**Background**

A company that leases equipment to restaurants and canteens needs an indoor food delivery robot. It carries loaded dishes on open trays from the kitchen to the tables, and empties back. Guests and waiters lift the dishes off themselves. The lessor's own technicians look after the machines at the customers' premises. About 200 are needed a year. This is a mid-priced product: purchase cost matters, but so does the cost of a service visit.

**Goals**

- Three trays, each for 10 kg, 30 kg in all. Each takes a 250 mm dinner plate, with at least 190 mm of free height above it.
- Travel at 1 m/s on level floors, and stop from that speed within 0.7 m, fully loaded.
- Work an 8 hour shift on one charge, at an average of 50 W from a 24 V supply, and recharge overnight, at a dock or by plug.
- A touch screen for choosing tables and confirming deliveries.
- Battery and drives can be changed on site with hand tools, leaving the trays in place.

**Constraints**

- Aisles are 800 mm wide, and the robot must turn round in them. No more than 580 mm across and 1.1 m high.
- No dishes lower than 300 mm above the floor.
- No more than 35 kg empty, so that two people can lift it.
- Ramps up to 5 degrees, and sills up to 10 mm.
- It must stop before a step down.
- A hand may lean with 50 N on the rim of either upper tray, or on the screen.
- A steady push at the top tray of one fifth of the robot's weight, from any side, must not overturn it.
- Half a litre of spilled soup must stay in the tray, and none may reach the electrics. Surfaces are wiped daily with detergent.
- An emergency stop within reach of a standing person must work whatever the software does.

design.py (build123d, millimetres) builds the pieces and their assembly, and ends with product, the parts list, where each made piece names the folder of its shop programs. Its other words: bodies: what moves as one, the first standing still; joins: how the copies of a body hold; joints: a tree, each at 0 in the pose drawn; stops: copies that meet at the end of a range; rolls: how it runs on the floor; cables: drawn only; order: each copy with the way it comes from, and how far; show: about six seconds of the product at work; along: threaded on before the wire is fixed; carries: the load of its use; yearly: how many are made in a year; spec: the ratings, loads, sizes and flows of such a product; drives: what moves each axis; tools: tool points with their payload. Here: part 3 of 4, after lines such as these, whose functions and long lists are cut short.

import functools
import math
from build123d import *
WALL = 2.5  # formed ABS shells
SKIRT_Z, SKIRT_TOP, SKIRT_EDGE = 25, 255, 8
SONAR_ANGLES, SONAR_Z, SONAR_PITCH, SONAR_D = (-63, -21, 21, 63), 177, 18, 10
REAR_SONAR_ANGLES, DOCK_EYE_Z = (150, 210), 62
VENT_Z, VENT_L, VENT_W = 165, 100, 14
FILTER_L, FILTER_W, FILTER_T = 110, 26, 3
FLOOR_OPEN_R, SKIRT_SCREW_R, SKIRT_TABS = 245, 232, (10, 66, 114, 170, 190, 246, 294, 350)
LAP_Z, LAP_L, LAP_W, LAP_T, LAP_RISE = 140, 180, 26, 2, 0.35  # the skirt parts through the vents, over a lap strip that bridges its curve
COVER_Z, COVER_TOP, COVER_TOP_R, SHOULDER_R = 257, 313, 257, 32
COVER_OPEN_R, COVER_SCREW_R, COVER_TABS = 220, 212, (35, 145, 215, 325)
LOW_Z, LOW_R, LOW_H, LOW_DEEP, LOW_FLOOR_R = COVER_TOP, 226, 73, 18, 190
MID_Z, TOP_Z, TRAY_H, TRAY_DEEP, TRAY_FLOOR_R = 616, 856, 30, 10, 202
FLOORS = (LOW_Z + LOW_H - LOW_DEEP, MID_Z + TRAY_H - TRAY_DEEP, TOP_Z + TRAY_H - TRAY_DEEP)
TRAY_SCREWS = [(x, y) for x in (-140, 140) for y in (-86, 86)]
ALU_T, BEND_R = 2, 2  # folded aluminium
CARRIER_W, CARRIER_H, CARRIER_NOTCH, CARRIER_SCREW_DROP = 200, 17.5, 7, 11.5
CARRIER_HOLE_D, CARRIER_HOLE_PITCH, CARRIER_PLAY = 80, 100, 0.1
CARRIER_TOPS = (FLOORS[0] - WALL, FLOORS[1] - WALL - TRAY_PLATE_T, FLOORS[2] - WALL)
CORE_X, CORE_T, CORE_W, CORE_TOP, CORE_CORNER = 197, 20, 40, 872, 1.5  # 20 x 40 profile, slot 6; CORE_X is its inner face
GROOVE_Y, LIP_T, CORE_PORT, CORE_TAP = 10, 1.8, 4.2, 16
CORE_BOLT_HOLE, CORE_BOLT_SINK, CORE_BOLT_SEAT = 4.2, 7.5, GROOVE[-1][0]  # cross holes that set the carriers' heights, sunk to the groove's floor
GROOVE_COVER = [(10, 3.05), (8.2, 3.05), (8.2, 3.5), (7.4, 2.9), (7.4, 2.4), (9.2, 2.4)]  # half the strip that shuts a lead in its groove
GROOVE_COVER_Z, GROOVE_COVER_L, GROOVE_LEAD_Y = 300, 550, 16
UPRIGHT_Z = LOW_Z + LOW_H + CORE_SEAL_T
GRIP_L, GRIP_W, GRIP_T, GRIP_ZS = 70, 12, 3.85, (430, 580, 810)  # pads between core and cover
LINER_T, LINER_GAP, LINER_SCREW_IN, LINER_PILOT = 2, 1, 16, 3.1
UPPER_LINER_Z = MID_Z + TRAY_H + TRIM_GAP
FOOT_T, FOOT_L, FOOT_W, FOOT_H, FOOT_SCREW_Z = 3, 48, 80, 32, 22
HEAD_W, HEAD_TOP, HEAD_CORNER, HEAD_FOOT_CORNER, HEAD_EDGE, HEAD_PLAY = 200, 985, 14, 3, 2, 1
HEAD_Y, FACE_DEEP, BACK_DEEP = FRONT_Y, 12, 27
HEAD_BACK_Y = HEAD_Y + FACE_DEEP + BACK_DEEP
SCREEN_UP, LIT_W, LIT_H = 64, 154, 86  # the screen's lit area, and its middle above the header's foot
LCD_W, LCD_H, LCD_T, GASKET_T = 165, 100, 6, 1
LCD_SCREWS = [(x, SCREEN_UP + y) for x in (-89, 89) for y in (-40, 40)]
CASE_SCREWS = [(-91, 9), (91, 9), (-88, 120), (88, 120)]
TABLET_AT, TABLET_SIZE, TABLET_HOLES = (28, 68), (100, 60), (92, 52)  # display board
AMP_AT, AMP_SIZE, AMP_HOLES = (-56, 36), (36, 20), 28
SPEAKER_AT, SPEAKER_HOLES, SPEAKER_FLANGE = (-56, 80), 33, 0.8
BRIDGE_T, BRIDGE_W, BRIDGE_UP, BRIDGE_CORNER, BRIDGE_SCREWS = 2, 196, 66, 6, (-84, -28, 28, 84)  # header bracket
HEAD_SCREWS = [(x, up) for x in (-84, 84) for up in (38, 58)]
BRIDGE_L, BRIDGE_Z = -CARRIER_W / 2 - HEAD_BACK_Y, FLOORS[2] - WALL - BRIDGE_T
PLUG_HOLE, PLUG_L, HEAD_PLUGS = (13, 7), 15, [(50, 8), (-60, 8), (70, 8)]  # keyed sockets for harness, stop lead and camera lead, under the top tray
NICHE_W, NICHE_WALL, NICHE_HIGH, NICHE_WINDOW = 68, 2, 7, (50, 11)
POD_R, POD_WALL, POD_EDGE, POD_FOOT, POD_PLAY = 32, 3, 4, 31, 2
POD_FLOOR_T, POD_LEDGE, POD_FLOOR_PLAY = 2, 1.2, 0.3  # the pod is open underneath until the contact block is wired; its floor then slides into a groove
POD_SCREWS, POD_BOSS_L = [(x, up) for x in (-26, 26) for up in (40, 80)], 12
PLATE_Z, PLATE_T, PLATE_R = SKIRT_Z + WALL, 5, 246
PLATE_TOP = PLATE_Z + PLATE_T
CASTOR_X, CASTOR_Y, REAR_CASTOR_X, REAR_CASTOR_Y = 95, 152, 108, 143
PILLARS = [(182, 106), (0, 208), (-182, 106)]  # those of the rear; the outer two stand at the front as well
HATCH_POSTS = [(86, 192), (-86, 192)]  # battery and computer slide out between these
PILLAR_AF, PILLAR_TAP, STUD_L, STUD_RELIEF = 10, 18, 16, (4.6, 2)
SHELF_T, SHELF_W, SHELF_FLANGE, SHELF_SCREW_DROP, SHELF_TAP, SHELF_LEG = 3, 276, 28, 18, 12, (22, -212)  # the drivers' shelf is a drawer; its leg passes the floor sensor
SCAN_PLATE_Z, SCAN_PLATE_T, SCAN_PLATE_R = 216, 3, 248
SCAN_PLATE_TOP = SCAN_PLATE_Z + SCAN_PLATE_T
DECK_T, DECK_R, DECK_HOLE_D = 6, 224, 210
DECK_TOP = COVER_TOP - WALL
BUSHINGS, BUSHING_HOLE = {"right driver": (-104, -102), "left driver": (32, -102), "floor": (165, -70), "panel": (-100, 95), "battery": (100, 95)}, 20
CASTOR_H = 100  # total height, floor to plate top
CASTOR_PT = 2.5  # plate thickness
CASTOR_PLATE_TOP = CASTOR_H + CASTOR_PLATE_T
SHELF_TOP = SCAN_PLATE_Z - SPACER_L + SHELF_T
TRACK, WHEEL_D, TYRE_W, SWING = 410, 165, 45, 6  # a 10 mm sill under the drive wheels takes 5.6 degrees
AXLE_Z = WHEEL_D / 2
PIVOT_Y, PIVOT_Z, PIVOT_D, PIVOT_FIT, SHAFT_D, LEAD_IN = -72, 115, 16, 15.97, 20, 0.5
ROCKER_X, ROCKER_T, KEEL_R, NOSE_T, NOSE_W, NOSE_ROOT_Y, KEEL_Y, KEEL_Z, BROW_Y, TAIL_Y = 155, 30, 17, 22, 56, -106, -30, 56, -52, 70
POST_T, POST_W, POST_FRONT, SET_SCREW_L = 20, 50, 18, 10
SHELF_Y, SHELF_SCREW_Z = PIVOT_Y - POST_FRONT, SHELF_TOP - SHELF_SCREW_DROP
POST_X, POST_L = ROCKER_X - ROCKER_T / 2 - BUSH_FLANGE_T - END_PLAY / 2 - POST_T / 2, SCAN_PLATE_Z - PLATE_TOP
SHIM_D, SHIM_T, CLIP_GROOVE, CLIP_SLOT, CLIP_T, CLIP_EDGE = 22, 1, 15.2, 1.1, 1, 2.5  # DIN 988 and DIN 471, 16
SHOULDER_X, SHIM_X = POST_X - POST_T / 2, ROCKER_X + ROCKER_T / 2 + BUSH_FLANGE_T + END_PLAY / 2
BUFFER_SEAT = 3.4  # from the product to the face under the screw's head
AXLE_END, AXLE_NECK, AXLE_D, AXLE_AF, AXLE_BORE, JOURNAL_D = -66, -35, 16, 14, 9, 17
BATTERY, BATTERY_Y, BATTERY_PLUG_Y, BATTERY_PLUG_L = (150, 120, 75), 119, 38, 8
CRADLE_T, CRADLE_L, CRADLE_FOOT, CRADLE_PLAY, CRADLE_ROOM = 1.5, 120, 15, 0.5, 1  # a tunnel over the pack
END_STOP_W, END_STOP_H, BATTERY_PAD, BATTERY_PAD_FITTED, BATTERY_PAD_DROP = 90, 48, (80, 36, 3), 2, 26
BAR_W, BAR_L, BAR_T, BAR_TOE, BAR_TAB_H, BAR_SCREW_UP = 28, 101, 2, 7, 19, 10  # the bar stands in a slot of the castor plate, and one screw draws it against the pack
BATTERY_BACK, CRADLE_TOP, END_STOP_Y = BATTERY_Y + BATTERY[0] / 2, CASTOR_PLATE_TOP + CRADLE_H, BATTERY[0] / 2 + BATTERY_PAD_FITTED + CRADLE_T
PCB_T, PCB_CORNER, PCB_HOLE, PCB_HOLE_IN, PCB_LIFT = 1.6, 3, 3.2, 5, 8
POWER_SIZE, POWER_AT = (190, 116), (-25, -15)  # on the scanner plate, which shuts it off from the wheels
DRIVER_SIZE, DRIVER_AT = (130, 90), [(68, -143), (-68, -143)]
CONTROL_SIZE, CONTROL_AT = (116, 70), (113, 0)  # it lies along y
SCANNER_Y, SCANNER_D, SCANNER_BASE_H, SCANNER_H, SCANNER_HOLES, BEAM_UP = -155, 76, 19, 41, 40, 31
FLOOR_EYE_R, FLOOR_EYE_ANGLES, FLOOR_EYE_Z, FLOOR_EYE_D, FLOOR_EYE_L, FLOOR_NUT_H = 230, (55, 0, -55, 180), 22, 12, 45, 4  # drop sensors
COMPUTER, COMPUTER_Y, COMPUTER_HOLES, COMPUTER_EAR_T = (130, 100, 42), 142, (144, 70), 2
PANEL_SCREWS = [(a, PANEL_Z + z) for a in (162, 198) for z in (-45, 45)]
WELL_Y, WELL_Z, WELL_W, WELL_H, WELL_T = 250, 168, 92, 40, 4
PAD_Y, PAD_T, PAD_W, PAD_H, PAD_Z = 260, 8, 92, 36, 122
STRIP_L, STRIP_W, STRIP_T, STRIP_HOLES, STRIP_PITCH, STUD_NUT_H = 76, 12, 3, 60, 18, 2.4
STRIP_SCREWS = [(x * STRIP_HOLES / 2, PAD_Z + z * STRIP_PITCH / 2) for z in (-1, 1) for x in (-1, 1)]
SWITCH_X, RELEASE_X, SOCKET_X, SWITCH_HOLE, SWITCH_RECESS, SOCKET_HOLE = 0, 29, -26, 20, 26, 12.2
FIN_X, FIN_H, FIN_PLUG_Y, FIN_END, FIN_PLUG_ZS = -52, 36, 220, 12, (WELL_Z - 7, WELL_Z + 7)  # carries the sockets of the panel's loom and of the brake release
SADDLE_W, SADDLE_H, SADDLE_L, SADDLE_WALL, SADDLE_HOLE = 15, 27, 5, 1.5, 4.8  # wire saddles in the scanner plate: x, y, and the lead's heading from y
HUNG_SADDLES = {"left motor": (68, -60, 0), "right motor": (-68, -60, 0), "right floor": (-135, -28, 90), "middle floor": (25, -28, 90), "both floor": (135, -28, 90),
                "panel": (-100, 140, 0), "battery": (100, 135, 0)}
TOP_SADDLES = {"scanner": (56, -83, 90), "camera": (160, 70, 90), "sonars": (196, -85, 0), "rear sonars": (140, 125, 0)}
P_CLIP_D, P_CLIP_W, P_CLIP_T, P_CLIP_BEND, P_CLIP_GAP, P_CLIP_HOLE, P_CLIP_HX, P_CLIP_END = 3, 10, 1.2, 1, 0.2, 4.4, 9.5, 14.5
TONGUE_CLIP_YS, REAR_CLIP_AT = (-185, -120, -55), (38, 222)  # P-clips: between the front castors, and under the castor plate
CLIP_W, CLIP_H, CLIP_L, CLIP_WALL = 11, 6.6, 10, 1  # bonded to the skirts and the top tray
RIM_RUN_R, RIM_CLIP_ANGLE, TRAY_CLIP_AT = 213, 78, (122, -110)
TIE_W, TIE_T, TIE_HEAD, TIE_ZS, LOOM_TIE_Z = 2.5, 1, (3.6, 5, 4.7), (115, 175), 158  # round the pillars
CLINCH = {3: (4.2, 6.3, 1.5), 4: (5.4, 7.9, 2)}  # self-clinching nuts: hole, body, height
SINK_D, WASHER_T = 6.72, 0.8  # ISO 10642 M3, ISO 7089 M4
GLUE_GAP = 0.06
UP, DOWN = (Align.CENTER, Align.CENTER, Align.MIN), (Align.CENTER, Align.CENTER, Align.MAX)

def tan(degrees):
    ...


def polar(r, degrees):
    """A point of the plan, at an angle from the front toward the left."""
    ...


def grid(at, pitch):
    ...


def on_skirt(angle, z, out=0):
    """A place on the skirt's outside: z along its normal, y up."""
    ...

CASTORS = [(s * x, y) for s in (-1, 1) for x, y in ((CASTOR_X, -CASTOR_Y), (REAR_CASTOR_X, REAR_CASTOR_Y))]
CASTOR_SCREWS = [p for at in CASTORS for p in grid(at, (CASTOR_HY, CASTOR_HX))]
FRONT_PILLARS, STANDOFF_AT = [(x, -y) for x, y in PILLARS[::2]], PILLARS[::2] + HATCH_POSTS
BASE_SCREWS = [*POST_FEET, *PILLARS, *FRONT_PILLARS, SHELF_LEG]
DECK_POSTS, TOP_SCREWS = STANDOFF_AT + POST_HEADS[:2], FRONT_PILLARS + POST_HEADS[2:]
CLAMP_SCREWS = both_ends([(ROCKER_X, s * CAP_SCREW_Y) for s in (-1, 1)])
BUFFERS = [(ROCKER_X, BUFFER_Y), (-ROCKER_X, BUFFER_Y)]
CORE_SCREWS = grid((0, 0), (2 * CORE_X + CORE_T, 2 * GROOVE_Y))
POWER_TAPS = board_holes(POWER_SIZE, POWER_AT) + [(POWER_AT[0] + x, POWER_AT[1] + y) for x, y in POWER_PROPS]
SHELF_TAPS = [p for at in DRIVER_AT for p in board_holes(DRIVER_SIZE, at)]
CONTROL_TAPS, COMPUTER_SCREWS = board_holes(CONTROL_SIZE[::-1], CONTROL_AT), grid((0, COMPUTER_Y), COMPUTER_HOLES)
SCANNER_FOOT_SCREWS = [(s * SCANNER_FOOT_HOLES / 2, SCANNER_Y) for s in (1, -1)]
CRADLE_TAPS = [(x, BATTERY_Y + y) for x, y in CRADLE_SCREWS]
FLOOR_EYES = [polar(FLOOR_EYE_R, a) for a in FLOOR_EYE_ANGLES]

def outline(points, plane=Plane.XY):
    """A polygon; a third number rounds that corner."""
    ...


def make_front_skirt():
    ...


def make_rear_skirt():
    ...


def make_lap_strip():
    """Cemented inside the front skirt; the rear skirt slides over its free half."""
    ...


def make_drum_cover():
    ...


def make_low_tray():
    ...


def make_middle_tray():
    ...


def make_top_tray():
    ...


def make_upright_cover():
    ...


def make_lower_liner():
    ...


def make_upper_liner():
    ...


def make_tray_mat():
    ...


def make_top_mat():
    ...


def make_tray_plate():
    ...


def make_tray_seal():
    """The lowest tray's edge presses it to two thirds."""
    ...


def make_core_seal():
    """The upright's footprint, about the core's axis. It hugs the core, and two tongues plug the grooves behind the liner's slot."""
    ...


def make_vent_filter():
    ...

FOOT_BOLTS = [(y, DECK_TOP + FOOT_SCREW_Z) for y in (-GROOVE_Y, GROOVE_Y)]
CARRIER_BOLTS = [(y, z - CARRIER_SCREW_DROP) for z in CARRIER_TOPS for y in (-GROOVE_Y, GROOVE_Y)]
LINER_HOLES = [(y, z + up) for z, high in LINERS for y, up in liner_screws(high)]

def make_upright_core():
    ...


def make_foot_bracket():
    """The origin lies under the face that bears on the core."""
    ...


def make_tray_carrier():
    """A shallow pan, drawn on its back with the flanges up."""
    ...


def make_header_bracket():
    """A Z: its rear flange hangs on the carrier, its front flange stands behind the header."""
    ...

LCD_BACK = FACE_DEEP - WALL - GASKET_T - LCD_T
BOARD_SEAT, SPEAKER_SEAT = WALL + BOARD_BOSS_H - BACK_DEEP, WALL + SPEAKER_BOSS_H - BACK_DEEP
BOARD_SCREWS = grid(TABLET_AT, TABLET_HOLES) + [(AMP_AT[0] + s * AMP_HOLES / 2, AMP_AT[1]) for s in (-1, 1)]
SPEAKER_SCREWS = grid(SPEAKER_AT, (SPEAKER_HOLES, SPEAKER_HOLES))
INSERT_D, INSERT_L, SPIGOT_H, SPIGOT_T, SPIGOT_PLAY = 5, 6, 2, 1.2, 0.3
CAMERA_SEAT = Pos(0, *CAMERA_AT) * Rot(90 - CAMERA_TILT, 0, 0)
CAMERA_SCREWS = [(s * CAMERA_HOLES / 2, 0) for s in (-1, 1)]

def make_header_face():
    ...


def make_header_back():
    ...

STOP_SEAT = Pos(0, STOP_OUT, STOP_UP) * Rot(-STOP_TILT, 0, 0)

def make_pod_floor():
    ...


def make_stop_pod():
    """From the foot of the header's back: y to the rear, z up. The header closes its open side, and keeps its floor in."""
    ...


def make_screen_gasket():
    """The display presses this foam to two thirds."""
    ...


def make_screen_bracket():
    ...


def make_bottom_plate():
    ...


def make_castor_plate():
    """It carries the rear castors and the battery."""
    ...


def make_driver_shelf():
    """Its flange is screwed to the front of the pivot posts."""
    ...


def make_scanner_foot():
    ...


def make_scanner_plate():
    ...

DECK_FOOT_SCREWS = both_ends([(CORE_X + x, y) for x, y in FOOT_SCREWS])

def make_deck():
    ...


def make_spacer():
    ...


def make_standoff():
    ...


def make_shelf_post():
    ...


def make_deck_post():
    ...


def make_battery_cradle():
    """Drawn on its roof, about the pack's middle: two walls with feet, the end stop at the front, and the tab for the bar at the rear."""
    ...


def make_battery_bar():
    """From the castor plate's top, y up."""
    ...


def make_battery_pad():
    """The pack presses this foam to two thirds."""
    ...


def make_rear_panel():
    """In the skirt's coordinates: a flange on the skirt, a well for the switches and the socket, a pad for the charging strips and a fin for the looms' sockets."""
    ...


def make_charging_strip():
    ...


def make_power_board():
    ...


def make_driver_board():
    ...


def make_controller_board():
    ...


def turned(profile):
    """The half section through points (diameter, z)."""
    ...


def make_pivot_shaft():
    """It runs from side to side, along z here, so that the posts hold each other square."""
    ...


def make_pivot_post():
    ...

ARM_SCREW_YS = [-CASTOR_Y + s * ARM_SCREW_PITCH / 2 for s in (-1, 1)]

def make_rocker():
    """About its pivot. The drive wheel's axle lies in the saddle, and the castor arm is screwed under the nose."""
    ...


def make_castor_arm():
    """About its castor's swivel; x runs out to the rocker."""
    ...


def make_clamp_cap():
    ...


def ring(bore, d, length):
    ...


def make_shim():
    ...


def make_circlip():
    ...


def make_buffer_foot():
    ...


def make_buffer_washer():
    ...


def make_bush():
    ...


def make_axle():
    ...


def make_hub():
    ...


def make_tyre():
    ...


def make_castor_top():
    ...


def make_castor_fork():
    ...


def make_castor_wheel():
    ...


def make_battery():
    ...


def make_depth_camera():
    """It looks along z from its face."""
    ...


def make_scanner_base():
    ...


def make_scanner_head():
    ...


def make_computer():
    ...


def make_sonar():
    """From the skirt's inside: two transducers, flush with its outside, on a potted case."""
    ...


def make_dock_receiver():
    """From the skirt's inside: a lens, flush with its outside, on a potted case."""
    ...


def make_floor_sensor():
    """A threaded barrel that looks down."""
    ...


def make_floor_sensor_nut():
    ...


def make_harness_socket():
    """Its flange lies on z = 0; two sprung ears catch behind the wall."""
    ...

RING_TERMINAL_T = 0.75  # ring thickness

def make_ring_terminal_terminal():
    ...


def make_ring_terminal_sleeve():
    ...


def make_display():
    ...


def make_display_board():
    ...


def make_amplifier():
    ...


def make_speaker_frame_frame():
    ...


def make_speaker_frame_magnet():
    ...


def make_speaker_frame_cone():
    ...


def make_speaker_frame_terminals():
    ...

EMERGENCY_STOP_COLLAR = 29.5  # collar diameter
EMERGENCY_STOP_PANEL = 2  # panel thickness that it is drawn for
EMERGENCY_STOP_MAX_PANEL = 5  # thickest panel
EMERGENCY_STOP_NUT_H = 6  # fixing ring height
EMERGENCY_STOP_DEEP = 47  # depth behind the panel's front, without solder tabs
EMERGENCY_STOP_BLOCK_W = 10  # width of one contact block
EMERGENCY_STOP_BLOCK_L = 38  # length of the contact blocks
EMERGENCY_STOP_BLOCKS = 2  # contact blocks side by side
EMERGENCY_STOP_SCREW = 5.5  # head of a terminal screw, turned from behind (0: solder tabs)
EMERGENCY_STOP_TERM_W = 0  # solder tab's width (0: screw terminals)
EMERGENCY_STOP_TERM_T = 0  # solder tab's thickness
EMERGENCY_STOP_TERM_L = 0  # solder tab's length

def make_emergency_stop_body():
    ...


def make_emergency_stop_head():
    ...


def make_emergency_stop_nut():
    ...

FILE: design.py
def make_emergency_stop_contacts():
    top = -EMERGENCY_STOP_MAX_PANEL - EMERGENCY_STOP_NUT_H - 2
    with BuildPart() as contacts:
        with Locations((0, 0, top - 3)):
            Box(EMERGENCY_STOP_COLLAR, EMERGENCY_STOP_COLLAR, 6)  # coupling on the body's end
        fillet(contacts.edges().filter_by(Axis.Z), 2)
        with Locations((0, 0, (top - 6 - EMERGENCY_STOP_DEEP) / 2)):
            with GridLocations(EMERGENCY_STOP_BLOCK_W, 0, EMERGENCY_STOP_BLOCKS, 1):
                Box(EMERGENCY_STOP_BLOCK_W - 0.3, EMERGENCY_STOP_BLOCK_L, EMERGENCY_STOP_DEEP + top - 6)
        if EMERGENCY_STOP_SCREW:
            with GridLocations(EMERGENCY_STOP_BLOCK_W, EMERGENCY_STOP_BLOCK_L, EMERGENCY_STOP_BLOCKS, 2):
                with Locations((0, 0, 8 - EMERGENCY_STOP_DEEP)):
                    Box(4.5, 12, 4.5, mode=Mode.SUBTRACT)  # the wire goes in at the block's end
            with GridLocations(EMERGENCY_STOP_BLOCK_W, EMERGENCY_STOP_BLOCK_L - 10, EMERGENCY_STOP_BLOCKS, 2):
                with Locations((0, 0, -EMERGENCY_STOP_DEEP)):
                    Cylinder(EMERGENCY_STOP_SCREW / 2 + 0.5, 6, mode=Mode.SUBTRACT)
                with Locations((0, 0, 2.2 - EMERGENCY_STOP_DEEP)):
                    Cylinder(EMERGENCY_STOP_SCREW / 2, 2.4)  # terminal screw, sunk
                with Locations((0, 0, 1 - EMERGENCY_STOP_DEEP)):
                    Box(EMERGENCY_STOP_SCREW, 1, 1.6, mode=Mode.SUBTRACT)
        else:
            with Locations((0, 0, -EMERGENCY_STOP_DEEP - EMERGENCY_STOP_TERM_L / 2)):
                with GridLocations(EMERGENCY_STOP_BLOCK_W, EMERGENCY_STOP_BLOCK_L - 1.6 * EMERGENCY_STOP_TERM_W, EMERGENCY_STOP_BLOCKS, 2):
                    Box(EMERGENCY_STOP_TERM_W, EMERGENCY_STOP_TERM_T, EMERGENCY_STOP_TERM_L)
    return contacts.part


def rocker_switch(poles):
    r = SWITCH_HOLE / 2 - 0.15
    with BuildPart() as switch:
        revolve(turned([(0, -14), (2 * r, -14), (2 * r, 0), (23, 0), (23, 2, 1), (0, 2)]), Axis.Z)
        for s in (-1, 1):  # sprung wings
            extrude(outline([(s * (r - 1), -WALL), (s * (r + 0.7), -WALL), (s * (r - 0.2), -13), (s * (r - 1), -13)], Plane.XZ), 2.5, both=True)
        with Locations(Location((0, 0, 1), (10, 0, 0))):  # rocker
            Cylinder(8.3, 2.6, align=UP)
        with Locations((0, 0, -14)):
            with GridLocations(8, 7, poles, 2):
                Box(4.8, 0.8, 8, align=DOWN)
    return switch.part


def make_charge_socket():
    with BuildPart() as socket:
        revolve(turned([(0, -14), (12, -14), (12, 0), (13.8, 0), (13.8, 2), (6.3, 2), (6.3, -8), (2.45, -8), (2.45, 1), (0, 1)]), Axis.Z)
        with Locations((0, 0, -14)):
            with GridLocations(0, 4, 1, 3):
                Box(2.2, 0.4, 4.5, align=DOWN)
    return socket.part


def hex_nut(d, af, high):
    with BuildPart() as nut:
        with BuildSketch():
            RegularPolygon(af / 2, 6, major_radius=False)
            Circle(d / 2, mode=Mode.SUBTRACT)
        extrude(amount=high)
    return nut.part


def lock_nut(d, af, high, whole):
    with BuildPart() as nut:
        add(hex_nut(d, af, high))
        revolve(turned([(d, high), (af - 0.3, high), (0.8 * af, whole), (d, whole)]), Axis.Z)
    return nut.part


def clinch_nut(d):
    shank, body, high = CLINCH[d]
    with BuildPart() as nut:
        revolve(turned([(d, -0.9), (shank, -0.9), (shank, 0), (body, 0), (body, high), (d, high)]), Axis.Z)
    return nut.part


def make_cover_pad():
    with BuildPart() as pad:
        Box(GRIP_W, GRIP_L, GRIP_T, align=DOWN)
    return pad.part


def make_socket_nut():
    return hex_nut(12, 14, 4.3)


def make_snap_bushing():
    """Its flange lies on z = 0; six barbed fingers catch under the plate."""
    t, bore, body = SCAN_PLATE_T + 0.1, BUSHING_HOLE - 3, BUSHING_HOLE - 0.2
    with BuildPart() as bushing:
        revolve(turned([(bore, 2, 0.8), (bore, -t - 6), (body - 0.8, -t - 6), (BUSHING_HOLE + 0.8, -t - 0.5), (BUSHING_HOLE + 0.8, -t), (body, -t), (body, 0), (body + 4, 0), (body + 4, 2, 0.8)]), Axis.Z)
        with PolarLocations(bore / 2, 6):
            Box(6, 2, t + 6, align=DOWN, mode=Mode.SUBTRACT)
    return bushing.part


def make_wire_saddle():
    """It stands on z = 0 with the leads along y; its split arrowhead catches behind the plate."""
    t, r = SCAN_PLATE_T + 0.1, SADDLE_HOLE / 2 - 0.25
    half = [(r, 0), (r, -t), (r + 0.7, -t), (r - 1, -t - 5)]
    with BuildPart() as saddle:
        with BuildSketch(Plane.XZ):
            with Locations((0, SADDLE_H / 2)):
                RectangleRounded(SADDLE_W, SADDLE_H, 2 * SADDLE_WALL)
                RectangleRounded(SADDLE_W - 2 * SADDLE_WALL, SADDLE_H - 2 * SADDLE_WALL, SADDLE_WALL, mode=Mode.SUBTRACT)
                Rectangle(SADDLE_W, 1, align=(Align.MIN, Align.CENTER), mode=Mode.SUBTRACT)  # gate
        extrude(amount=SADDLE_L / 2, both=True)
        extrude(outline([*half, *[(-x, z) for x, z in half[::-1]]], Plane.XZ), 1, both=True)
        Box(1.6, SADDLE_L, t + 5, align=DOWN, mode=Mode.SUBTRACT)
    return saddle.part


def make_p_clip():
    """Its lower leg lies on z = 0, the lead runs along y, and the screw is at +x."""
    t = P_CLIP_T
    r, bend, upper = (P_CLIP_D + t) / 2, P_CLIP_BEND + t / 2, 1.5 * t + P_CLIP_GAP
    fall = math.degrees(math.asin((r + t / 2 - upper - bend) / (r + bend)))
    knee = (r + bend) * math.cos(math.radians(fall))
    with BuildPart() as band:
        with BuildLine(Plane.XZ) as path:
            Line((P_CLIP_END, t / 2), (0, t / 2))
            CenterArc((0, r + t / 2), r, -90, -270 - fall)
            CenterArc((knee, upper + bend), bend, 180 - fall, 90 + fall)
            Line((knee, upper), (P_CLIP_END, upper))
        with BuildSketch(Plane((P_CLIP_END, 0, t / 2), (0, 1, 0), (-1, 0, 0))):
            Rectangle(P_CLIP_W, t)
        sweep(path=path.line)
        with Locations((P_CLIP_HX, 0)):
            Hole(P_CLIP_HOLE / 2)
        fillet(band.edges().filter_by(Axis.Z).group_by(Axis.X)[-1], 0.4 * P_CLIP_W)
    return band.part


def make_shell_clip():
    """Its back lies on z = 0, and the leads run along y."""
    with BuildPart() as clip:
        with BuildSketch(Plane.XZ):
            with Locations((0, CLIP_H / 2)):
                RectangleRounded(CLIP_W, CLIP_H, CLIP_WALL)
                Rectangle(CLIP_W - 2 * CLIP_WALL, CLIP_H - 2 * CLIP_WALL, mode=Mode.SUBTRACT)
                Rectangle(2.5, CLIP_H, align=(Align.CENTER, Align.MIN), mode=Mode.SUBTRACT)  # gate
        extrude(amount=CLIP_L / 2, both=True)
    return clip.part


PILLAR_R = PILLAR_AF / math.sqrt(3)


def cable_tie(d, leads):
    """Drawn tight round a hexagon pillar and the leads that lie side by side at +x."""
    def loop(t):
        x, y = PILLAR_R + d + t, leads * d / 2 + 0.2 + t
        half = [(x, y, d / 3 + t), (PILLAR_R / 2, PILLAR_AF / 2 + t), (-PILLAR_R / 2 - t * tan(30), PILLAR_AF / 2 + t)]
        return outline([*half, (-PILLAR_R - 2 * t * tan(30), 0), *[(p[0], -p[1], *p[2:]) for p in half[::-1]]])

    with BuildPart() as tie:
        extrude(loop(TIE_T), TIE_W / 2, both=True)
        with Locations((-PILLAR_R - TIE_HEAD[0] / 2 - TIE_T / 2, 0)):
            Box(*TIE_HEAD)
        extrude(loop(0), TIE_W, both=True, mode=Mode.SUBTRACT)
    return tie.part


def make_groove_cover():
    with BuildPart() as strip:
        extrude(outline([*GROOVE_COVER, *[(u, -v) for u, v in GROOVE_COVER[::-1]]]), GROOVE_COVER_L)
    return strip.part


def make_panel_nut():
    """A nut on a flat base, which is bonded to the skirt's inside."""
    with BuildPart() as nut:
        revolve(turned([(4, 0), (15, 0), (15, 1.2), (7, 1.2), (7, 5), (4, 5)]), Axis.Z)
    return nut.part


def make_set_screw():
    with BuildPart() as screw:
        revolve(turned([(0, 0), (6, 0), (6, 0.6 - SET_SCREW_L), (4.8, -SET_SCREW_L), (0, -SET_SCREW_L)]), Axis.Z)
        with BuildSketch():
            RegularPolygon(3 / 2, 6, major_radius=False)
        extrude(amount=-3.5, mode=Mode.SUBTRACT)
    return screw.part


def make_board_standoff():
    with BuildPart() as standoff:
        with BuildSketch():
            RegularPolygon(5.5 / 2, 6, major_radius=False)
        extrude(amount=PCB_LIFT)
        Cylinder(3 / 2, 4, align=DOWN)
        with Locations((0, 0, PCB_LIFT)):
            Hole(3 / 2, 6)
    return standoff.part


def make_insert():
    with BuildPart() as insert:
        Cylinder(INSERT_D / 2, INSERT_L, align=DOWN)
        Hole(4 / 2)
    return insert.part


# Screw heads: diameter, height, key
HEADS = {("ISO7380", 4): (7.6, 2.2, 2.5), ("ISO7380", 5): (9.5, 2.75, 3), ("ISO7380", 6): (10.5, 3.3, 4), ("ISO7380", 8): (14, 4.4, 5),
         ("ISO4762", 4): (7, 4, 3), ("ISO4762", 5): (8.5, 5, 4), ("ISO4762", 6): (10, 6, 5), ("ISO4762", 8): (13, 8, 6),
         ("ISO7045", 3): (5.6, 2.4, 2), ("TAPPING", 2.9): (5.5, 2.4, 2), ("TAPPING", 3.9): (7.4, 3.2, 3),
         ("ISO10642", 3): (SINK_D, 1.86, 2), ("ISO10642", 6): (2 * SINK_D, 3.72, 4)}


@functools.cache
def make_screw(name):
    kind, size = name.split()
    d, length = map(float, size.lstrip("M").split("x"))
    head, high, key = HEADS[kind, d]
    top = 0 if kind == "ISO10642" else high
    crown = {"ISO10642": [(d, -high), (head, 0)], "ISO4762": [(d, 0), (head, 0), (head, high, 0.5)], "ISO7380": [(d, 0), (head, 0), (head, 0.15 * high), (0.8 * head, 0.65 * high), (0.45 * head, high)]}
    point = [(0.2 * d, -length), (d, 0.8 * d - length)] if kind == "TAPPING" else [(0.8 * d, -length), (d, 0.1 * d - length)]
    with BuildPart() as screw:
        revolve(turned([(0, -length), *point, *crown.get(kind, [(d, 0), (head, 0), (head, 0.45 * high), (0.6 * head, high)]), (0, top)]), Axis.Z)
        with BuildSketch(Plane.XY.offset(top)):
            if kind in crown:
                RegularPolygon(key / 2, 6, major_radius=False)
            else:
                Rectangle(key + 1, 0.7)
                Rectangle(0.7, key + 1)
        extrude(amount=-0.55 * high, mode=Mode.SUBTRACT)
    return screw.part


# ================================================================ Where the copies stand

FLIP, OUTWARD, REARWARD, FORWARD = Rot(180, 0, 0), Rot(0, 90, 0), Rot(-90, 0, 0), Rot(90, 0, 0)
SIDES = [Rot(0, 0, 0), Rot(0, 0, 180)]  # left, right
WHEELS = [side * Plane((TRACK / 2, 0, AXLE_Z), (0, 0, 1), (1, 0, 0)).location for side in SIDES]
TRAILING = [Pos(x, y, CASTOR_H) * Rot(0, 0, -90) for x, y in CASTORS]
HEADER = Pos(0, HEAD_Y + FACE_DEEP, TOP_Z) * FORWARD
SPEAKER = HEADER * Pos(*SPEAKER_AT, SPEAKER_SEAT + SPEAKER_FLANGE) * Rot(0, 180, 0)
BRIDGE_SEATS = [Pos(x, -CARRIER_W / 2, FLOORS[2] - WALL - CARRIER_SCREW_DROP) * REARWARD for x in BRIDGE_SCREWS]
INWARD = Plane((0, 0, 0), (0, -1, 0), (-1, 0, 0)).location  # y up, z from the core's face toward the middle
BAY_Z, DRIVER_Z = SCAN_PLATE_TOP + PCB_LIFT, SHELF_TOP + PCB_LIFT
POWER_BOARD, CONTROL_BOARD, DRIVER_BOARDS = Pos(*POWER_AT, BAY_Z), Pos(*CONTROL_AT, BAY_Z) * Rot(0, 0, 90), [Pos(*p, DRIVER_Z) for p in DRIVER_AT]
STANDOFFS = [(x, y, z) for points, z in ((POWER_TAPS + CONTROL_TAPS, SCAN_PLATE_TOP), (SHELF_TAPS, SHELF_TOP)) for x, y in points]
POD, SOCKET = Pos(0, HEAD_BACK_Y, TOP_Z), Pos(SOCKET_X, WELL_Y, WELL_Z) * REARWARD
STOP = POD * STOP_SEAT * Rot(0, 0, 90)
BATTERY_BAY = Pos(0, BATTERY_Y, CASTOR_PLATE_TOP) * Rot(0, 0, 90)
BUFFER_SEATS = [Pos(x, y, z) * turn for z, turn in ((PLATE_TOP, FLIP), (CASTOR_H, Location())) for x, y in BUFFERS]
SKIRT_SEATS = [Pos(*polar(SKIRT_SCREW_R, a), SKIRT_Z) * FLIP for a in SKIRT_TABS]
COVER_SEATS = [Pos(*polar(COVER_SCREW_R, a), COVER_TOP) for a in COVER_TABS]
STRIP_SEATS = [Pos(x, PAD_Y - PAD_T, z) * FORWARD for x, z in STRIP_SCREWS]
TERMINALS = [seat * Pos(0, 0, STUD_NUT_H) * Rot(0, 0, 180) for seat in STRIP_SEATS[1::2]]

SADDLES = {**{name: Pos(x, y, SCAN_PLATE_Z) * Rot(0, 0, a) * FLIP for name, (x, y, a) in HUNG_SADDLES.items()},
           **{name: Pos(x, y, SCAN_PLATE_TOP) * Rot(0, 0, a) for name, (x, y, a) in TOP_SADDLES.items()}}
P_CLIPS = [*[Pos(0, y, PLATE_TOP) for y in TONGUE_CLIP_YS], Pos(*REAR_CLIP_AT, CASTOR_H) * Rot(0, 0, -90) * FLIP]
P_CLIP_SEATS = [clip * Pos(P_CLIP_HX, 0, 2 * P_CLIP_T + P_CLIP_GAP) for clip in P_CLIPS]
# On the skirts: angle, height, and the lead's heading from upright
FRONT_CLIPS = [(73, 203, 0), *[((a + b) / 2, SONAR_Z, 90) for a, b in zip(SONAR_ANGLES, SONAR_ANGLES[1:])]]
REAR_CLIPS = [(140, 203, 0), *[(180 - s * a, z, turn) for s in (1, -1) for a, z, turn in ((23, 130, 0), (12, DOCK_EYE_Z, 90))]]
SKIRT_CLIPS = [on_skirt(a, z, -WALL - 2 * GLUE_GAP) * FLIP * Rot(0, 0, turn) for a, z, turn in FRONT_CLIPS + REAR_CLIPS]
RIM_CLIPS = [Pos(*polar(RIM_RUN_R, s * RIM_CLIP_ANGLE), TOP_Z + TRAY_H - WALL - GLUE_GAP) * Rot(0, 0, s * RIM_CLIP_ANGLE - 90) * FLIP for s in (1, -1)]
TRAY_CLIPS = [Pos(s * TRAY_CLIP_AT[0], TRAY_CLIP_AT[1], FLOORS[2] - WALL - GLUE_GAP) * Rot(0, 0, -90) * FLIP for s in (1, -1)]
LEAD_TIES = [*[Pos(*p, z) * Rot(0, 0, -90 + 30 * s) for s, p in zip((1, -1), FRONT_PILLARS) for z in TIE_ZS], Pos(*HATCH_POSTS[0], LOOM_TIE_Z)]
LOOM_TIE = Pos(*HATCH_POSTS[1], LOOM_TIE_Z) * Rot(0, 0, 180)
LEAD_GROOVES = [(1, -1), (-1, -1), (1, 1)]  # side and face of a core, for harness, stop lead and camera lead


def on_cores(places, x):
    """Alternately left and right, facing the middle."""
    return [side * Pos(x, y, z) * INWARD for y, z in places for side in SIDES]


def on_pivot(x, way=1):
    """Left and right, so far from the middle; z points outboard, or inboard."""
    return [Pos(s * x, PIVOT_Y, PIVOT_Z) * Rot(0, s * way * 90, 0) for s in (1, -1)]


def washered(seats):
    return [seat * Pos(0, 0, WASHER_T) for seat in seats]


def at(points, z, turn=Location()):
    return [Pos(x, y, z) * turn for x, y in points]


def copies(places, piece):
    return [place * piece for place in places]


# Machine screws that clamp metal go in with medium threadlocker. It would crack ABS, so those of trays, skirts, cover and rear panel
# have a dry nylon patch instead and are tightened to 0.3 N m; the trays' are bedded in neutral silicone
SCREWS = {"Base screw": "ISO7380 M6x16", "Top screw": "ISO7380 M6x12", "Deck screw": "ISO7380 M6x16", "Castor screw": "ISO7380 M8x12", "Foot screw": "ISO7380 M6x10",
          "Clamp screw": "ISO4762 M6x45", "Arm screw": "ISO4762 M8x25", "Plate screw": "ISO10642 M6x20", "Buffer screw": "ISO7380 M5x8", "Core screw": "ISO4762 M5x16",
          "Foot groove screw": "ISO4762 M4x20", "Carrier screw": "ISO4762 M4x20", "Liner screw": "TAPPING 3.9x9.5",
          "Skirt screw": "ISO7380 M4x10", "Cover screw": "ISO7380 M4x10", "Cradle screw": "ISO7380 M4x8", "Computer screw": "ISO7380 M4x8",
          "Header screw": "ISO7380 M4x8", "Bracket screw": "ISO7380 M4x6", "Panel screw": "ISO7380 M4x12", "Board screw": "ISO7045 M3x6", "Scanner screw": "ISO7045 M3x8",
          "Tray screw": "ISO10642 M3x6", "Tray plate screw": "ISO10642 M3x10", "Strip screw": "ISO10642 M3x20", "Case screw": "TAPPING 2.9x9.5",
          "Screen screw": "TAPPING 2.9x9.5", "Module screw": "TAPPING 2.9x9.5", "Pod screw": "TAPPING 2.9x9.5", "Speaker screw": "TAPPING 2.9x6.5",
          "Shelf screw": "ISO7380 M5x12", "Scanner foot screw": "ISO7380 M4x10", "Bar screw": "ISO7380 M4x8", "Clip screw": "ISO7380 M4x10", "Camera screw": "ISO7045 M3x6"}


def screws(name, places):
    return copies(places, make_screw(SCREWS[name]))


if __name__ == "__main__":
    assembly = Compound(children=[
        Pos(0, 0, PLATE_Z) * make_bottom_plate(),  # Bottom plate-1
        Pos(0, 0, SKIRT_Z) * make_front_skirt(),  # Front skirt-1
        Pos(0, 0, SKIRT_Z) * make_rear_skirt(),  # Rear skirt-1
        *copies([on_skirt(a, LAP_Z, -WALL - LAP_RISE - LAP_T) for a in (90, -90)], make_lap_strip()),  # Lap strip
        Pos(0, 0, COVER_Z) * make_drum_cover(),  # Drum cover-1
        Pos(0, 0, LOW_Z) * make_low_tray(),  # Low tray-1
        Pos(0, 0, MID_Z) * make_middle_tray(),  # Middle tray-1
        Pos(0, 0, TOP_Z) * make_top_tray(),  # Top tray-1
        *copies([Pos(0, 0, z) for z in FLOORS[:2]], make_tray_mat()),  # Tray mat
        Pos(0, 0, FLOORS[2]) * make_top_mat(),  # Top mat-1
        Pos(0, 0, COVER_TOP) * make_tray_seal(),  # Tray seal-1
        *copies([side * Pos(CORE_X + CORE_T / 2, 0, LOW_Z + LOW_H) for side in SIDES], make_core_seal()),  # Core seal
        *copies([Pos(0, 0, z) * Rot(0, 180, 0) for z in CARRIER_TOPS], make_tray_carrier()),  # Tray carrier
        Pos(0, 0, CARRIER_TOPS[1]) * make_tray_plate(),  # Tray plate-1
        *screws("Tray screw", [p for z in FLOORS[::2] for p in at(TRAY_SCREWS, z)]),  # Tray screw
        *screws("Tray plate screw", at(TRAY_SCREWS, FLOORS[1])),  # Tray plate screw
        *copies([p for z in CARRIER_TOPS for p in at(TRAY_SCREWS, z - ALU_T, FLIP)], clinch_nut(3)),  # Tray nut
        *copies([side * Pos(CORE_X + CORE_T / 2, 0, SCAN_PLATE_TOP) for side in SIDES], make_upright_core()),  # Upright core
        *copies([side * Pos(CORE_X, 0, UPRIGHT_Z) for side in SIDES], make_upright_cover()),  # Upright cover
        *copies([side * Pos(CORE_X + CORE_T, 0, z) * INWARD for side in SIDES for z in GRIP_ZS], make_cover_pad()),  # Cover pad
        *copies([side * Pos(CORE_X, 0, UPRIGHT_Z) * INWARD for side in SIDES], make_lower_liner()),  # Lower liner
        *copies([side * Pos(CORE_X, 0, UPPER_LINER_Z) * INWARD for side in SIDES], make_upper_liner()),  # Upper liner
        *copies([side * Pos(CORE_X, 0, DECK_TOP) for side in SIDES], make_foot_bracket()),  # Foot bracket
        *copies(on_cores(FOOT_BOLTS, CORE_X - FOOT_T), clinch_nut(4)),  # Foot nut
        *copies(on_cores(CARRIER_BOLTS, CORE_X - CARRIER_PLAY - ALU_T), clinch_nut(4)),  # Carrier nut
        *screws("Foot groove screw", [p * FLIP for p in on_cores(FOOT_BOLTS, CORE_X + CORE_T / 2 + CORE_BOLT_SEAT)]),  # Foot groove screw
        *screws("Carrier screw", [p * FLIP for p in on_cores(CARRIER_BOLTS, CORE_X + CORE_T / 2 + CORE_BOLT_SEAT)]),  # Carrier screw
        *screws("Liner screw", washered(on_cores(LINER_HOLES, CORE_X - LINER_T))),  # Liner screw
        *copies(on_cores(LINER_HOLES, CORE_X - LINER_T) + SKIRT_SEATS + COVER_SEATS + P_CLIP_SEATS, ring(4.3, 9, WASHER_T)),  # Washer
        *screws("Foot screw", at(DECK_FOOT_SCREWS, DECK_TOP + FOOT_T)),  # Foot screw
        *screws("Core screw", at(CORE_SCREWS, SCAN_PLATE_Z, FLIP)),  # Core screw

        HEADER * make_header_face(),  # Header face-1
        HEADER * make_header_back(),  # Header back-1
        HEADER * Pos(0, SCREEN_UP, FACE_DEEP - WALL - 1.5 * GASKET_T) * make_screen_gasket(),  # Screen gasket-1
        HEADER * Pos(0, SCREEN_UP, LCD_BACK) * make_display(),  # Display-1
        HEADER * Pos(0, SCREEN_UP, LCD_BACK - ALU_T) * make_screen_bracket(),  # Screen bracket-1
        HEADER * Pos(*TABLET_AT, BOARD_SEAT) * make_display_board(),  # Display board-1
        HEADER * Pos(*AMP_AT, BOARD_SEAT) * make_amplifier(),  # Amplifier-1
        SPEAKER * make_speaker_frame_frame(),  # Speaker frame-1
        SPEAKER * make_speaker_frame_magnet(),  # Speaker magnet-1
        SPEAKER * make_speaker_frame_cone(),  # Speaker cone-1
        SPEAKER * make_speaker_frame_terminals(),  # Speaker terminals-1
        *screws("Screen screw", [HEADER * p for p in at(LCD_SCREWS, LCD_BACK - ALU_T, FLIP)]),  # Screen screw
        *screws("Module screw", [HEADER * p for p in at(BOARD_SCREWS, BOARD_SEAT + PCB_T)]),  # Module screw
        *screws("Speaker screw", [HEADER * p for p in at(SPEAKER_SCREWS, SPEAKER_SEAT + SPEAKER_FLANGE)]),  # Speaker screw
        *screws("Case screw", [HEADER * p for p in at(CASE_SCREWS, -2, FLIP)]),  # Case screw
        *copies([HEADER * p for p in at(HEAD_SCREWS, -BACK_DEEP, FLIP)], make_insert()),  # Insert
        Pos(0, HEAD_BACK_Y + BRIDGE_L / 2, BRIDGE_Z) * make_header_bracket(),  # Header bracket-1
        *screws("Header screw", [HEADER * p for p in at(HEAD_SCREWS, -BACK_DEEP - BRIDGE_T, FLIP)]),  # Header screw
        *screws("Bracket screw", [p * Pos(0, 0, ALU_T) for p in BRIDGE_SEATS]),  # Bracket screw
        *copies([p * Pos(0, 0, -BRIDGE_T) * FLIP for p in BRIDGE_SEATS], clinch_nut(4)),  # Bracket nut
        *copies([*[HEADER * p for p in at(HEAD_PLUGS, -BACK_DEEP, FLIP)], *[Pos(FIN_X, FIN_PLUG_Y, z) * INWARD for z in FIN_PLUG_ZS]], make_harness_socket()),  # Harness socket
        HEADER * CAMERA_SEAT * make_depth_camera(),  # Depth camera-1
        *screws("Camera screw", [HEADER * CAMERA_SEAT * p for p in at(CAMERA_SCREWS, NICHE_WALL)]),  # Camera screw
        POD * make_stop_pod(),  # Stop pod-1
        POD * Pos(0, 0, POD_FOOT + POD_LEDGE) * make_pod_floor(),  # Pod floor-1
        *screws("Pod screw", [HEADER * p for p in at(POD_SCREWS, WALL - BACK_DEEP)]),  # Pod screw
        STOP * make_emergency_stop_body(),  # Stop button body-1
        STOP * make_emergency_stop_head(),  # Stop button head-1
        STOP * Pos(0, 0, EMERGENCY_STOP_PANEL - POD_WALL) * make_emergency_stop_nut(),  # Stop button nut-1
        STOP * make_emergency_stop_contacts(),  # Stop button contacts-1

        Pos(0, 0, CASTOR_H) * make_castor_plate(),  # Castor plate-1
        Pos(0, 0, SHELF_TOP - SHELF_T) * make_driver_shelf(),  # Driver shelf-1
        *screws("Shelf screw", [Pos(s * POST_X, SHELF_Y - SHELF_T, SHELF_SCREW_Z) * FORWARD for s in (1, -1)]),  # Shelf screw
        Pos(0, 0, SCAN_PLATE_Z) * make_scanner_plate(),  # Scanner plate-1
        Pos(0, 0, DECK_TOP - DECK_T) * make_deck(),  # Deck-1
        *copies(at(PILLARS, PLATE_TOP) + at(FRONT_PILLARS, SHELF_TOP - SHELF_T), make_spacer()),  # Spacer
        *copies(at([*FRONT_PILLARS, SHELF_LEG], SHELF_TOP - SHELF_T, FLIP), make_shelf_post()),  # Shelf post
        *copies(at(STANDOFF_AT, CASTOR_PLATE_TOP), make_standoff()),  # Standoff
        *copies(at(HATCH_POSTS, CASTOR_H, FLIP) + at([SHELF_LEG], SHELF_TOP), lock_nut(6, 10, 5.2, 7)),  # Standoff nut
        *copies(at(DECK_POSTS, SCAN_PLATE_TOP), make_deck_post()),  # Deck post
        *screws("Base screw", at(BASE_SCREWS, PLATE_Z, FLIP)),  # Base screw
        *screws("Plate screw", at(PILLARS[1:2], CASTOR_PLATE_TOP)),  # Plate screw
        *screws("Top screw", at(TOP_SCREWS, SCAN_PLATE_TOP)),  # Top screw
        *screws("Deck screw", at(DECK_POSTS, DECK_TOP)),  # Deck screw
        *screws("Skirt screw", washered(SKIRT_SEATS)),  # Skirt screw
        *screws("Cover screw", washered(COVER_SEATS)),  # Cover screw
        *copies(TRAILING, make_castor_top()),  # Castor top
        *copies(TRAILING, make_castor_fork()),  # Castor fork
        *copies(TRAILING, make_castor_wheel()),  # Castor wheel
        *screws("Castor screw", at(CASTOR_SCREWS, CASTOR_H - CASTOR_PT, FLIP)),  # Castor screw

        Pos(0, PIVOT_Y, PIVOT_Z) * OUTWARD * make_pivot_shaft(),  # Pivot shaft-1
        *copies([Pos(s * POST_X, PIVOT_Y, PLATE_TOP) for s in (1, -1)], make_pivot_post()),  # Pivot post
        *copies([Pos(s * POST_X, PIVOT_Y - PIVOT_FIT / 2 - SET_SCREW_L, PIVOT_Z) * FORWARD for s in (1, -1)], make_set_screw()),  # Set screw
        *copies([Pos(s * ROCKER_X, PIVOT_Y, PIVOT_Z) for s in (1, -1)], make_rocker()),  # Rocker
        *copies(on_pivot(ROCKER_X + ROCKER_T / 2) + on_pivot(ROCKER_X - ROCKER_T / 2, -1), make_bush()),  # Bush
        *copies(on_pivot(SHIM_X), make_shim()),  # Shim
        *copies(on_pivot(SHIM_X + SHIM_T), make_circlip()),  # Circlip
        *copies([Pos(s * CASTOR_X, -CASTOR_Y, CASTOR_H) * side for s, side in zip((1, -1), SIDES)], make_castor_arm()),  # Castor arm
        *screws("Arm screw", at([(s * ROCKER_X, y) for s in (1, -1) for y in ARM_SCREW_YS], CASTOR_H, FLIP)),  # Arm screw
        *copies([side * Pos(ROCKER_X, 0, AXLE_Z + AXLE_AF / 2) for side in SIDES], make_clamp_cap()),  # Clamp cap
        *screws("Clamp screw", at(CLAMP_SCREWS, KEEL_Z, FLIP)),  # Clamp screw
        *copies(BUFFER_SEATS, make_buffer_foot()),  # Buffer
        *copies(BUFFER_SEATS, make_buffer_washer()),  # Buffer washer
        *screws("Buffer screw", [seat * Pos(0, 0, -BUFFER_SEAT) * FLIP for seat in BUFFER_SEATS]),  # Buffer screw
        *copies(WHEELS, make_axle()),  # Axle
        *copies(WHEELS, make_hub()),  # Hub
        *copies(WHEELS, make_tyre()),  # Tyre

        Pos(0, BATTERY_Y, CRADLE_TOP) * Rot(0, 180, 0) * make_battery_cradle(),  # Battery cradle-1
        *screws("Cradle screw", at(CRADLE_TAPS, CASTOR_PLATE_TOP + CRADLE_T)),  # Cradle screw
        BATTERY_BAY * make_battery(),  # Battery-1
        Pos(0, BATTERY_Y - END_STOP_Y + CRADLE_T, CRADLE_TOP - BATTERY_PAD_DROP) * REARWARD * make_battery_pad(),  # Battery pad-1
        Pos(0, BATTERY_BACK + BAR_T, CASTOR_PLATE_TOP) * FORWARD * make_battery_bar(),  # Battery bar-1
        Pos(0, BATTERY_BACK - CRADLE_T, CRADLE_TOP + BAR_SCREW_UP) * FORWARD * clinch_nut(4),  # Bar nut-1
        *screws("Bar screw", [Pos(0, BATTERY_BACK + BAR_T, CRADLE_TOP + BAR_SCREW_UP) * REARWARD]),  # Bar screw
        POWER_BOARD * make_power_board(),  # Power board-1
        *copies(DRIVER_BOARDS, make_driver_board()),  # Driver board
        CONTROL_BOARD * make_controller_board(),  # Controller board-1
        *copies([Pos(*p) for p in STANDOFFS], make_board_standoff()),  # Board standoff
        *screws("Board screw", [Pos(x, y, z + PCB_LIFT + PCB_T) for x, y, z in STANDOFFS]),  # Board screw
        Pos(0, SCANNER_Y, SCAN_PLATE_Z) * make_scanner_base(),  # Scanner base-1
        Pos(0, SCANNER_Y, SCAN_PLATE_Z) * make_scanner_head(),  # Scanner head-1
        Pos(0, SCANNER_Y, SCAN_PLATE_Z - SCAN_PLATE_T) * make_scanner_foot(),  # Scanner foot-1
        *screws("Scanner screw", at(grid((0, SCANNER_Y), (SCANNER_HOLES, SCANNER_HOLES)), SCAN_PLATE_Z - SCAN_PLATE_T, FLIP)),  # Scanner screw
        *screws("Scanner foot screw", at(SCANNER_FOOT_SCREWS, SCAN_PLATE_Z - SCAN_PLATE_T, FLIP)),  # Scanner foot screw
        *copies(at(SCANNER_FOOT_SCREWS, SCAN_PLATE_TOP), clinch_nut(4)),  # Scanner nut
        Pos(0, COMPUTER_Y, SCAN_PLATE_TOP) * make_computer(),  # Computer-1
        *screws("Computer screw", at(COMPUTER_SCREWS, SCAN_PLATE_TOP + COMPUTER_EAR_T)),  # Computer screw
        *copies(at(COMPUTER_SCREWS, SCAN_PLATE_Z, FLIP), clinch_nut(4)),  # Computer nut
        *copies(at(BUSHINGS.values(), SCAN_PLATE_TOP), make_snap_bushing()),  # Cable bushing
        *copies(SADDLES.values(), make_wire_saddle()),  # Wire saddle
        *copies(P_CLIPS, make_p_clip()),  # Cable clip
        *screws("Clip screw", washered(P_CLIP_SEATS)),  # Clip screw
        *copies(SKIRT_CLIPS + RIM_CLIPS + TRAY_CLIPS, make_shell_clip()),  # Shell clip
        *copies(LEAD_TIES, cable_tie(3, 1)),  # Cable tie
        LOOM_TIE * cable_tie(5, 2),  # Loom tie-1
        *copies([Pos(s * (CORE_X + CORE_T / 2), face * GROOVE_Y, GROOVE_COVER_Z) * Rot(0, 0, face * 90) for s, face in LEAD_GROOVES], make_groove_cover()),  # Groove cover
        *copies([on_skirt(a, SONAR_Z, -WALL) for a in SONAR_ANGLES + REAR_SONAR_ANGLES], make_sonar()),  # Sonar
        on_skirt(180, DOCK_EYE_Z, -WALL) * make_dock_receiver(),  # Dock receiver-1
        *copies(at(FLOOR_EYES, FLOOR_EYE_Z), make_floor_sensor()),  # Floor sensor
        *copies(at(FLOOR_EYES, PLATE_TOP) + at(FLOOR_EYES, PLATE_Z, FLIP), make_floor_sensor_nut()),  # Floor sensor nut
        *copies([on_skirt(a, VENT_Z, -WALL - LAP_RISE - LAP_T - FILTER_T) for a in (90, -90)], make_vent_filter()),  # Vent filter

        Pos(0, 0, SKIRT_Z) * make_rear_panel(),  # Rear panel-1
        *screws("Panel screw", [on_skirt(a, z, WALL) for a, z in PANEL_SCREWS]),  # Panel screw
        *copies([on_skirt(a, z, -WALL - 2 * GLUE_GAP) * FLIP for a, z in PANEL_SCREWS], make_panel_nut()),  # Panel nut
        *copies([Pos(0, PAD_Y, PAD_Z + s * STRIP_PITCH / 2) * REARWARD for s in (-1, 1)], make_charging_strip()),  # Charging strip
        *screws("Strip screw", [Pos(x, PAD_Y + STRIP_T, z) * REARWARD for x, z in STRIP_SCREWS]),  # Strip screw
        *copies(STRIP_SEATS[1::2], hex_nut(3, 5.5, STUD_NUT_H)),  # Stud nut
        *copies(TERMINALS, make_ring_terminal_terminal()),  # Ring terminal
        *copies(TERMINALS, make_ring_terminal_sleeve()),  # Terminal sleeve
        *copies([seat * Pos(0, 0, k % 2 * (STUD_NUT_H + RING_TERMINAL_T)) for k, seat in enumerate(STRIP_SEATS)], lock_nut(3, 5.5, 2.4, 4)),  # Strip nut
        Pos(SWITCH_X, WELL_Y, WELL_Z) * REARWARD * rocker_switch(1),  # Power switch-1
        Pos(RELEASE_X, WELL_Y, WELL_Z) * REARWARD * rocker_switch(2),  # Release switch-1
        SOCKET * make_charge_socket(),  # Charge socket-1
        SOCKET * Pos(0, 0, -WELL_T) * FLIP * make_socket_nut(),  # Socket nut-1
    ])


# ================================================================ The product

def n(name, *numbers):
    return [f"{name}-{k}" for k in numbers]


def run(name, first, last):
    return n(name, *range(first, last + 1))


def made(name, material, finish, **more):
    return {name: {"folder": name.lower().replace(" ", "_"), "material": material, "finish": finish, **more}}


def unit(what, material, finish, grams, **more):
    return {"bought": what, "material": material, "finish": finish, "grams": grams, **more}


def thread(male, d, pitch, start, end, at=(0, 0)):
    return {"male": male, "d": d, "pitch": pitch, "from": [*at, start], "to": [*at, end]}


def pillar_threads(length, stud):
    foot = thread(True, 6, 1, -STUD_RELIEF[1], -STUD_L) if stud else thread(False, 6, 1, 0, PILLAR_TAP)
    return [thread(False, 6, 1, length, length - PILLAR_TAP), foot]


def put(names, way=None, travel=30, **more):
    names = [names] if isinstance(names, str) else names
    return {"put": names, **({"from": list(way), "travel": travel} if way else {}), **more}


def group(name, *steps):
    return {"group": name, "steps": list(steps)}


ABOVE, BELOW, AHEAD, BEHIND, LEFT, RIGHT = (0, 0, 1), (0, 0, -1), (0, -1, 0), (0, 1, 0), (1, 0, 0), (-1, 0, 0)
HANDS = [(1, "left", LEFT, RIGHT), (2, "right", RIGHT, LEFT)]  # copy number, name, outboard, inboard
CASTOR_NAMES = ["front right", "rear right", "front left", "rear left"]
FRONT_CASTOR = {"left": 3, "right": 1}
STOP_AXIS, CAMERA_AXIS = ([round(v, 4) for v in place.z_axis.direction] for place in (STOP, HEADER * CAMERA_SEAT))


def normal(angle, sign=1):
    way = (on_skirt(angle, 0, sign).position - on_skirt(angle, 0).position)
    return [round(v, 4) for v in way]


def castor(c):
    """The fork is swung aside for the driver."""
    return [put([f"Castor {part}-{c}" for part in ("top", "fork", "wheel")], BELOW),
            *[put(n("Castor screw", 4 * c + k, 4 * c + k + 1), path=[[0, 0, -20], [side * 10, 0, 0], [0, 0, -90]]) for k, side in ((-3, -1), (-1, 1))]]


def buffers(first, way):
    return [*[put([f"Buffer-{k}", f"Buffer washer-{k}"], way) for k in (first, first + 1)], put(n("Buffer screw", first, first + 1), way)]


def rocker_unit(k, hand, out, inboard):
    return group(f"{hand} rocker", put(f"Rocker-{k}"), put(f"Bush-{k}", out), put(f"Bush-{k + 2}", inboard),
                 put(f"Castor arm-{k}", BELOW), put(n("Arm screw", 2 * k - 1, 2 * k), BELOW), *castor(FRONT_CASTOR[hand]))


def on_shaft(k, hand, out, inboard):
    return [put(f"Pivot post-{k}", out, 70), put(f"Set screw-{k}", AHEAD), put(f"@{hand} rocker", out, 140), put(f"Shim-{k}", out), put(f"Circlip-{k}", out)]


def drive_wheel(k, hand, out, inboard):
    """The axle slides into its saddle from the side, and the cap comes in over the tyre."""
    return [put([f"{part}-{k}" for part in ("Axle", "Hub", "Tyre")], out, 130), put(f"Clamp cap-{k}", path=[[0, 0, 82], [130 * out[0], 0, 0]]),
            put(n("Clamp screw", 2 * k - 1, 2 * k), BELOW, 80)]


def p_clips(first, last, way):
    return [put(run("Cable clip", first, last), way), put(run("Washer", 20 + first, 20 + last), way), put(run("Clip screw", first, last), way)]


def skirt_clips(places, first):
    return [put(f"Shell clip-{k}", normal(place[0], -1)) for k, place in enumerate(places, first)]


def from_inside(name, first, last):
    """Copies alternate left and right; they are set from the middle."""
    return [put(n(name, *range(first + k - 1, last + 1, 2)), inboard, 25) for k, hand, out, inboard in HANDS]


def from_outside(name, first, last):
    return [put(n(name, *range(first + k - 1, last + 1, 2)), out) for k, hand, out, inboard in HANDS]


def carrier(k):
    return [put(f"@carrier {k}", AHEAD, 2 * CARRIER_W), *from_outside("Carrier screw", 4 * k - 3, 4 * k)]


def tray(k, name, its_screws):
    return [put(name, ABOVE, HEAD_TOP + 80 - FLOORS[k - 1]), put(its_screws, ABOVE)]

def liners(name, first):
    return [*from_inside(name, 1, 2), *from_inside("Washer", first, first + 3), *from_inside("Liner screw", first, first + 3)]


order = [
    *[rocker_unit(*hand) for hand in HANDS],
    group("running gear", put("Pivot shaft-1"), *[step for hand in HANDS for step in on_shaft(*hand)]),
    group("rear castors", put("Castor plate-1"), put(n("Standoff", 3, 4), ABOVE), put(n("Standoff nut", 1, 2), BELOW), *buffers(3, BELOW), *castor(2), *castor(4), *p_clips(4, 4, BELOW)),
    group("cradle", put("Battery cradle-1"), put("Bar nut-1", AHEAD), put("Battery pad-1", BEHIND, 160)),
    group("drivers", put("Driver shelf-1"), put("Shelf post-3", BELOW), put("Standoff nut-3", ABOVE),
          put(run("Board standoff", 11, 18), ABOVE), put(n("Driver board", 1, 2), ABOVE), put(run("Board screw", 11, 18), ABOVE)),
    group("scanner", put("Scanner foot-1"), put(["Scanner base-1", "Scanner head-1"], ABOVE), put(run("Scanner screw", 1, 4), BELOW)),
    group("top tray", put("Top tray-1"), put(run("Shell clip", 10, 13), BELOW)),
    group("front skirt", put("Front skirt-1"), *[put(f"{name}-{k}", inboard) for k, hand, out, inboard in HANDS for name in ("Lap strip", "Vent filter")],
          *[put(f"Sonar-{k}", normal(a, -1)) for k, a in enumerate(SONAR_ANGLES, 1)], *skirt_clips(FRONT_CLIPS, 1)),
    group("rear skirt", put("Rear skirt-1"), *[put(f"Panel nut-{k}", normal(a, -1)) for k, (a, z) in enumerate(PANEL_SCREWS, 1)],
          *[put(f"Sonar-{k}", normal(a, -1)) for k, a in enumerate(REAR_SONAR_ANGLES, 5)], put("Dock receiver-1", normal(180, -1)), *skirt_clips(REAR_CLIPS, 5)),
    group("rear panel", put("Rear panel-1"), put(n("Charging strip", 1, 2), BEHIND), put(run("Strip screw", 1, 4), BEHIND), put(n("Stud nut", 1, 2), AHEAD),
          *[put([f"Ring terminal-{k}", f"Terminal sleeve-{k}"], AHEAD) for k in (1, 2)], put(run("Strip nut", 1, 4), AHEAD),
          put(["Power switch-1", "Release switch-1"], BEHIND, 60), put("Charge socket-1", BEHIND, 60), put("Socket nut-1", AHEAD), put(n("Harness socket", 4, 5), RIGHT)),
    group("header bracket", put("Header bracket-1"), put(run("Bracket nut", 1, 4), AHEAD, 10)),
    *[group(f"{hand} foot", put(f"Foot bracket-{k}"), put(n("Foot nut", k, k + 2), inboard)) for k, hand, out, inboard in HANDS],
    *[group(f"carrier {k}", put(f"Tray carrier-{k}"), put(run("Tray nut", 4 * k - 3, 4 * k), BELOW), *from_inside("Carrier nut", 4 * k - 3, 4 * k),
            *([put("@header bracket", AHEAD), put(run("Bracket screw", 1, 4), BEHIND)] if k == 3 else [])) for k in (1, 2, 3)],
    group("upper frame", put("Scanner plate-1"), put(run("Computer nut", 1, 4), BELOW), put(n("Scanner nut", 1, 2), ABOVE), put(run("Cable bushing", 1, 5), ABOVE),
          put(run("Wire saddle", 1, 7), BELOW), put(run("Wire saddle", 8, 11), ABOVE), put(run("Board standoff", 1, 10), ABOVE),
          put(n("Upright core", 1, 2), ABOVE), put(run("Core screw", 1, 4), BELOW)),
    group("screen", put("Header face-1"), put("Screen gasket-1", BEHIND), put("Display-1", BEHIND), put("Screen bracket-1", BEHIND), put(run("Screen screw", 1, 4), BEHIND)),
    # Nut and contact block go on along the barrel, and the terminal screws are tightened, through the pod's open underside
    group("stop pod", put("Stop pod-1"), put(["Stop button body-1", "Stop button head-1"], STOP_AXIS),
          *[put(f"Stop button {part}-1", [-v for v in STOP_AXIS], 70) for part in ("nut", "contacts")], put("Pod floor-1", AHEAD, 70)),
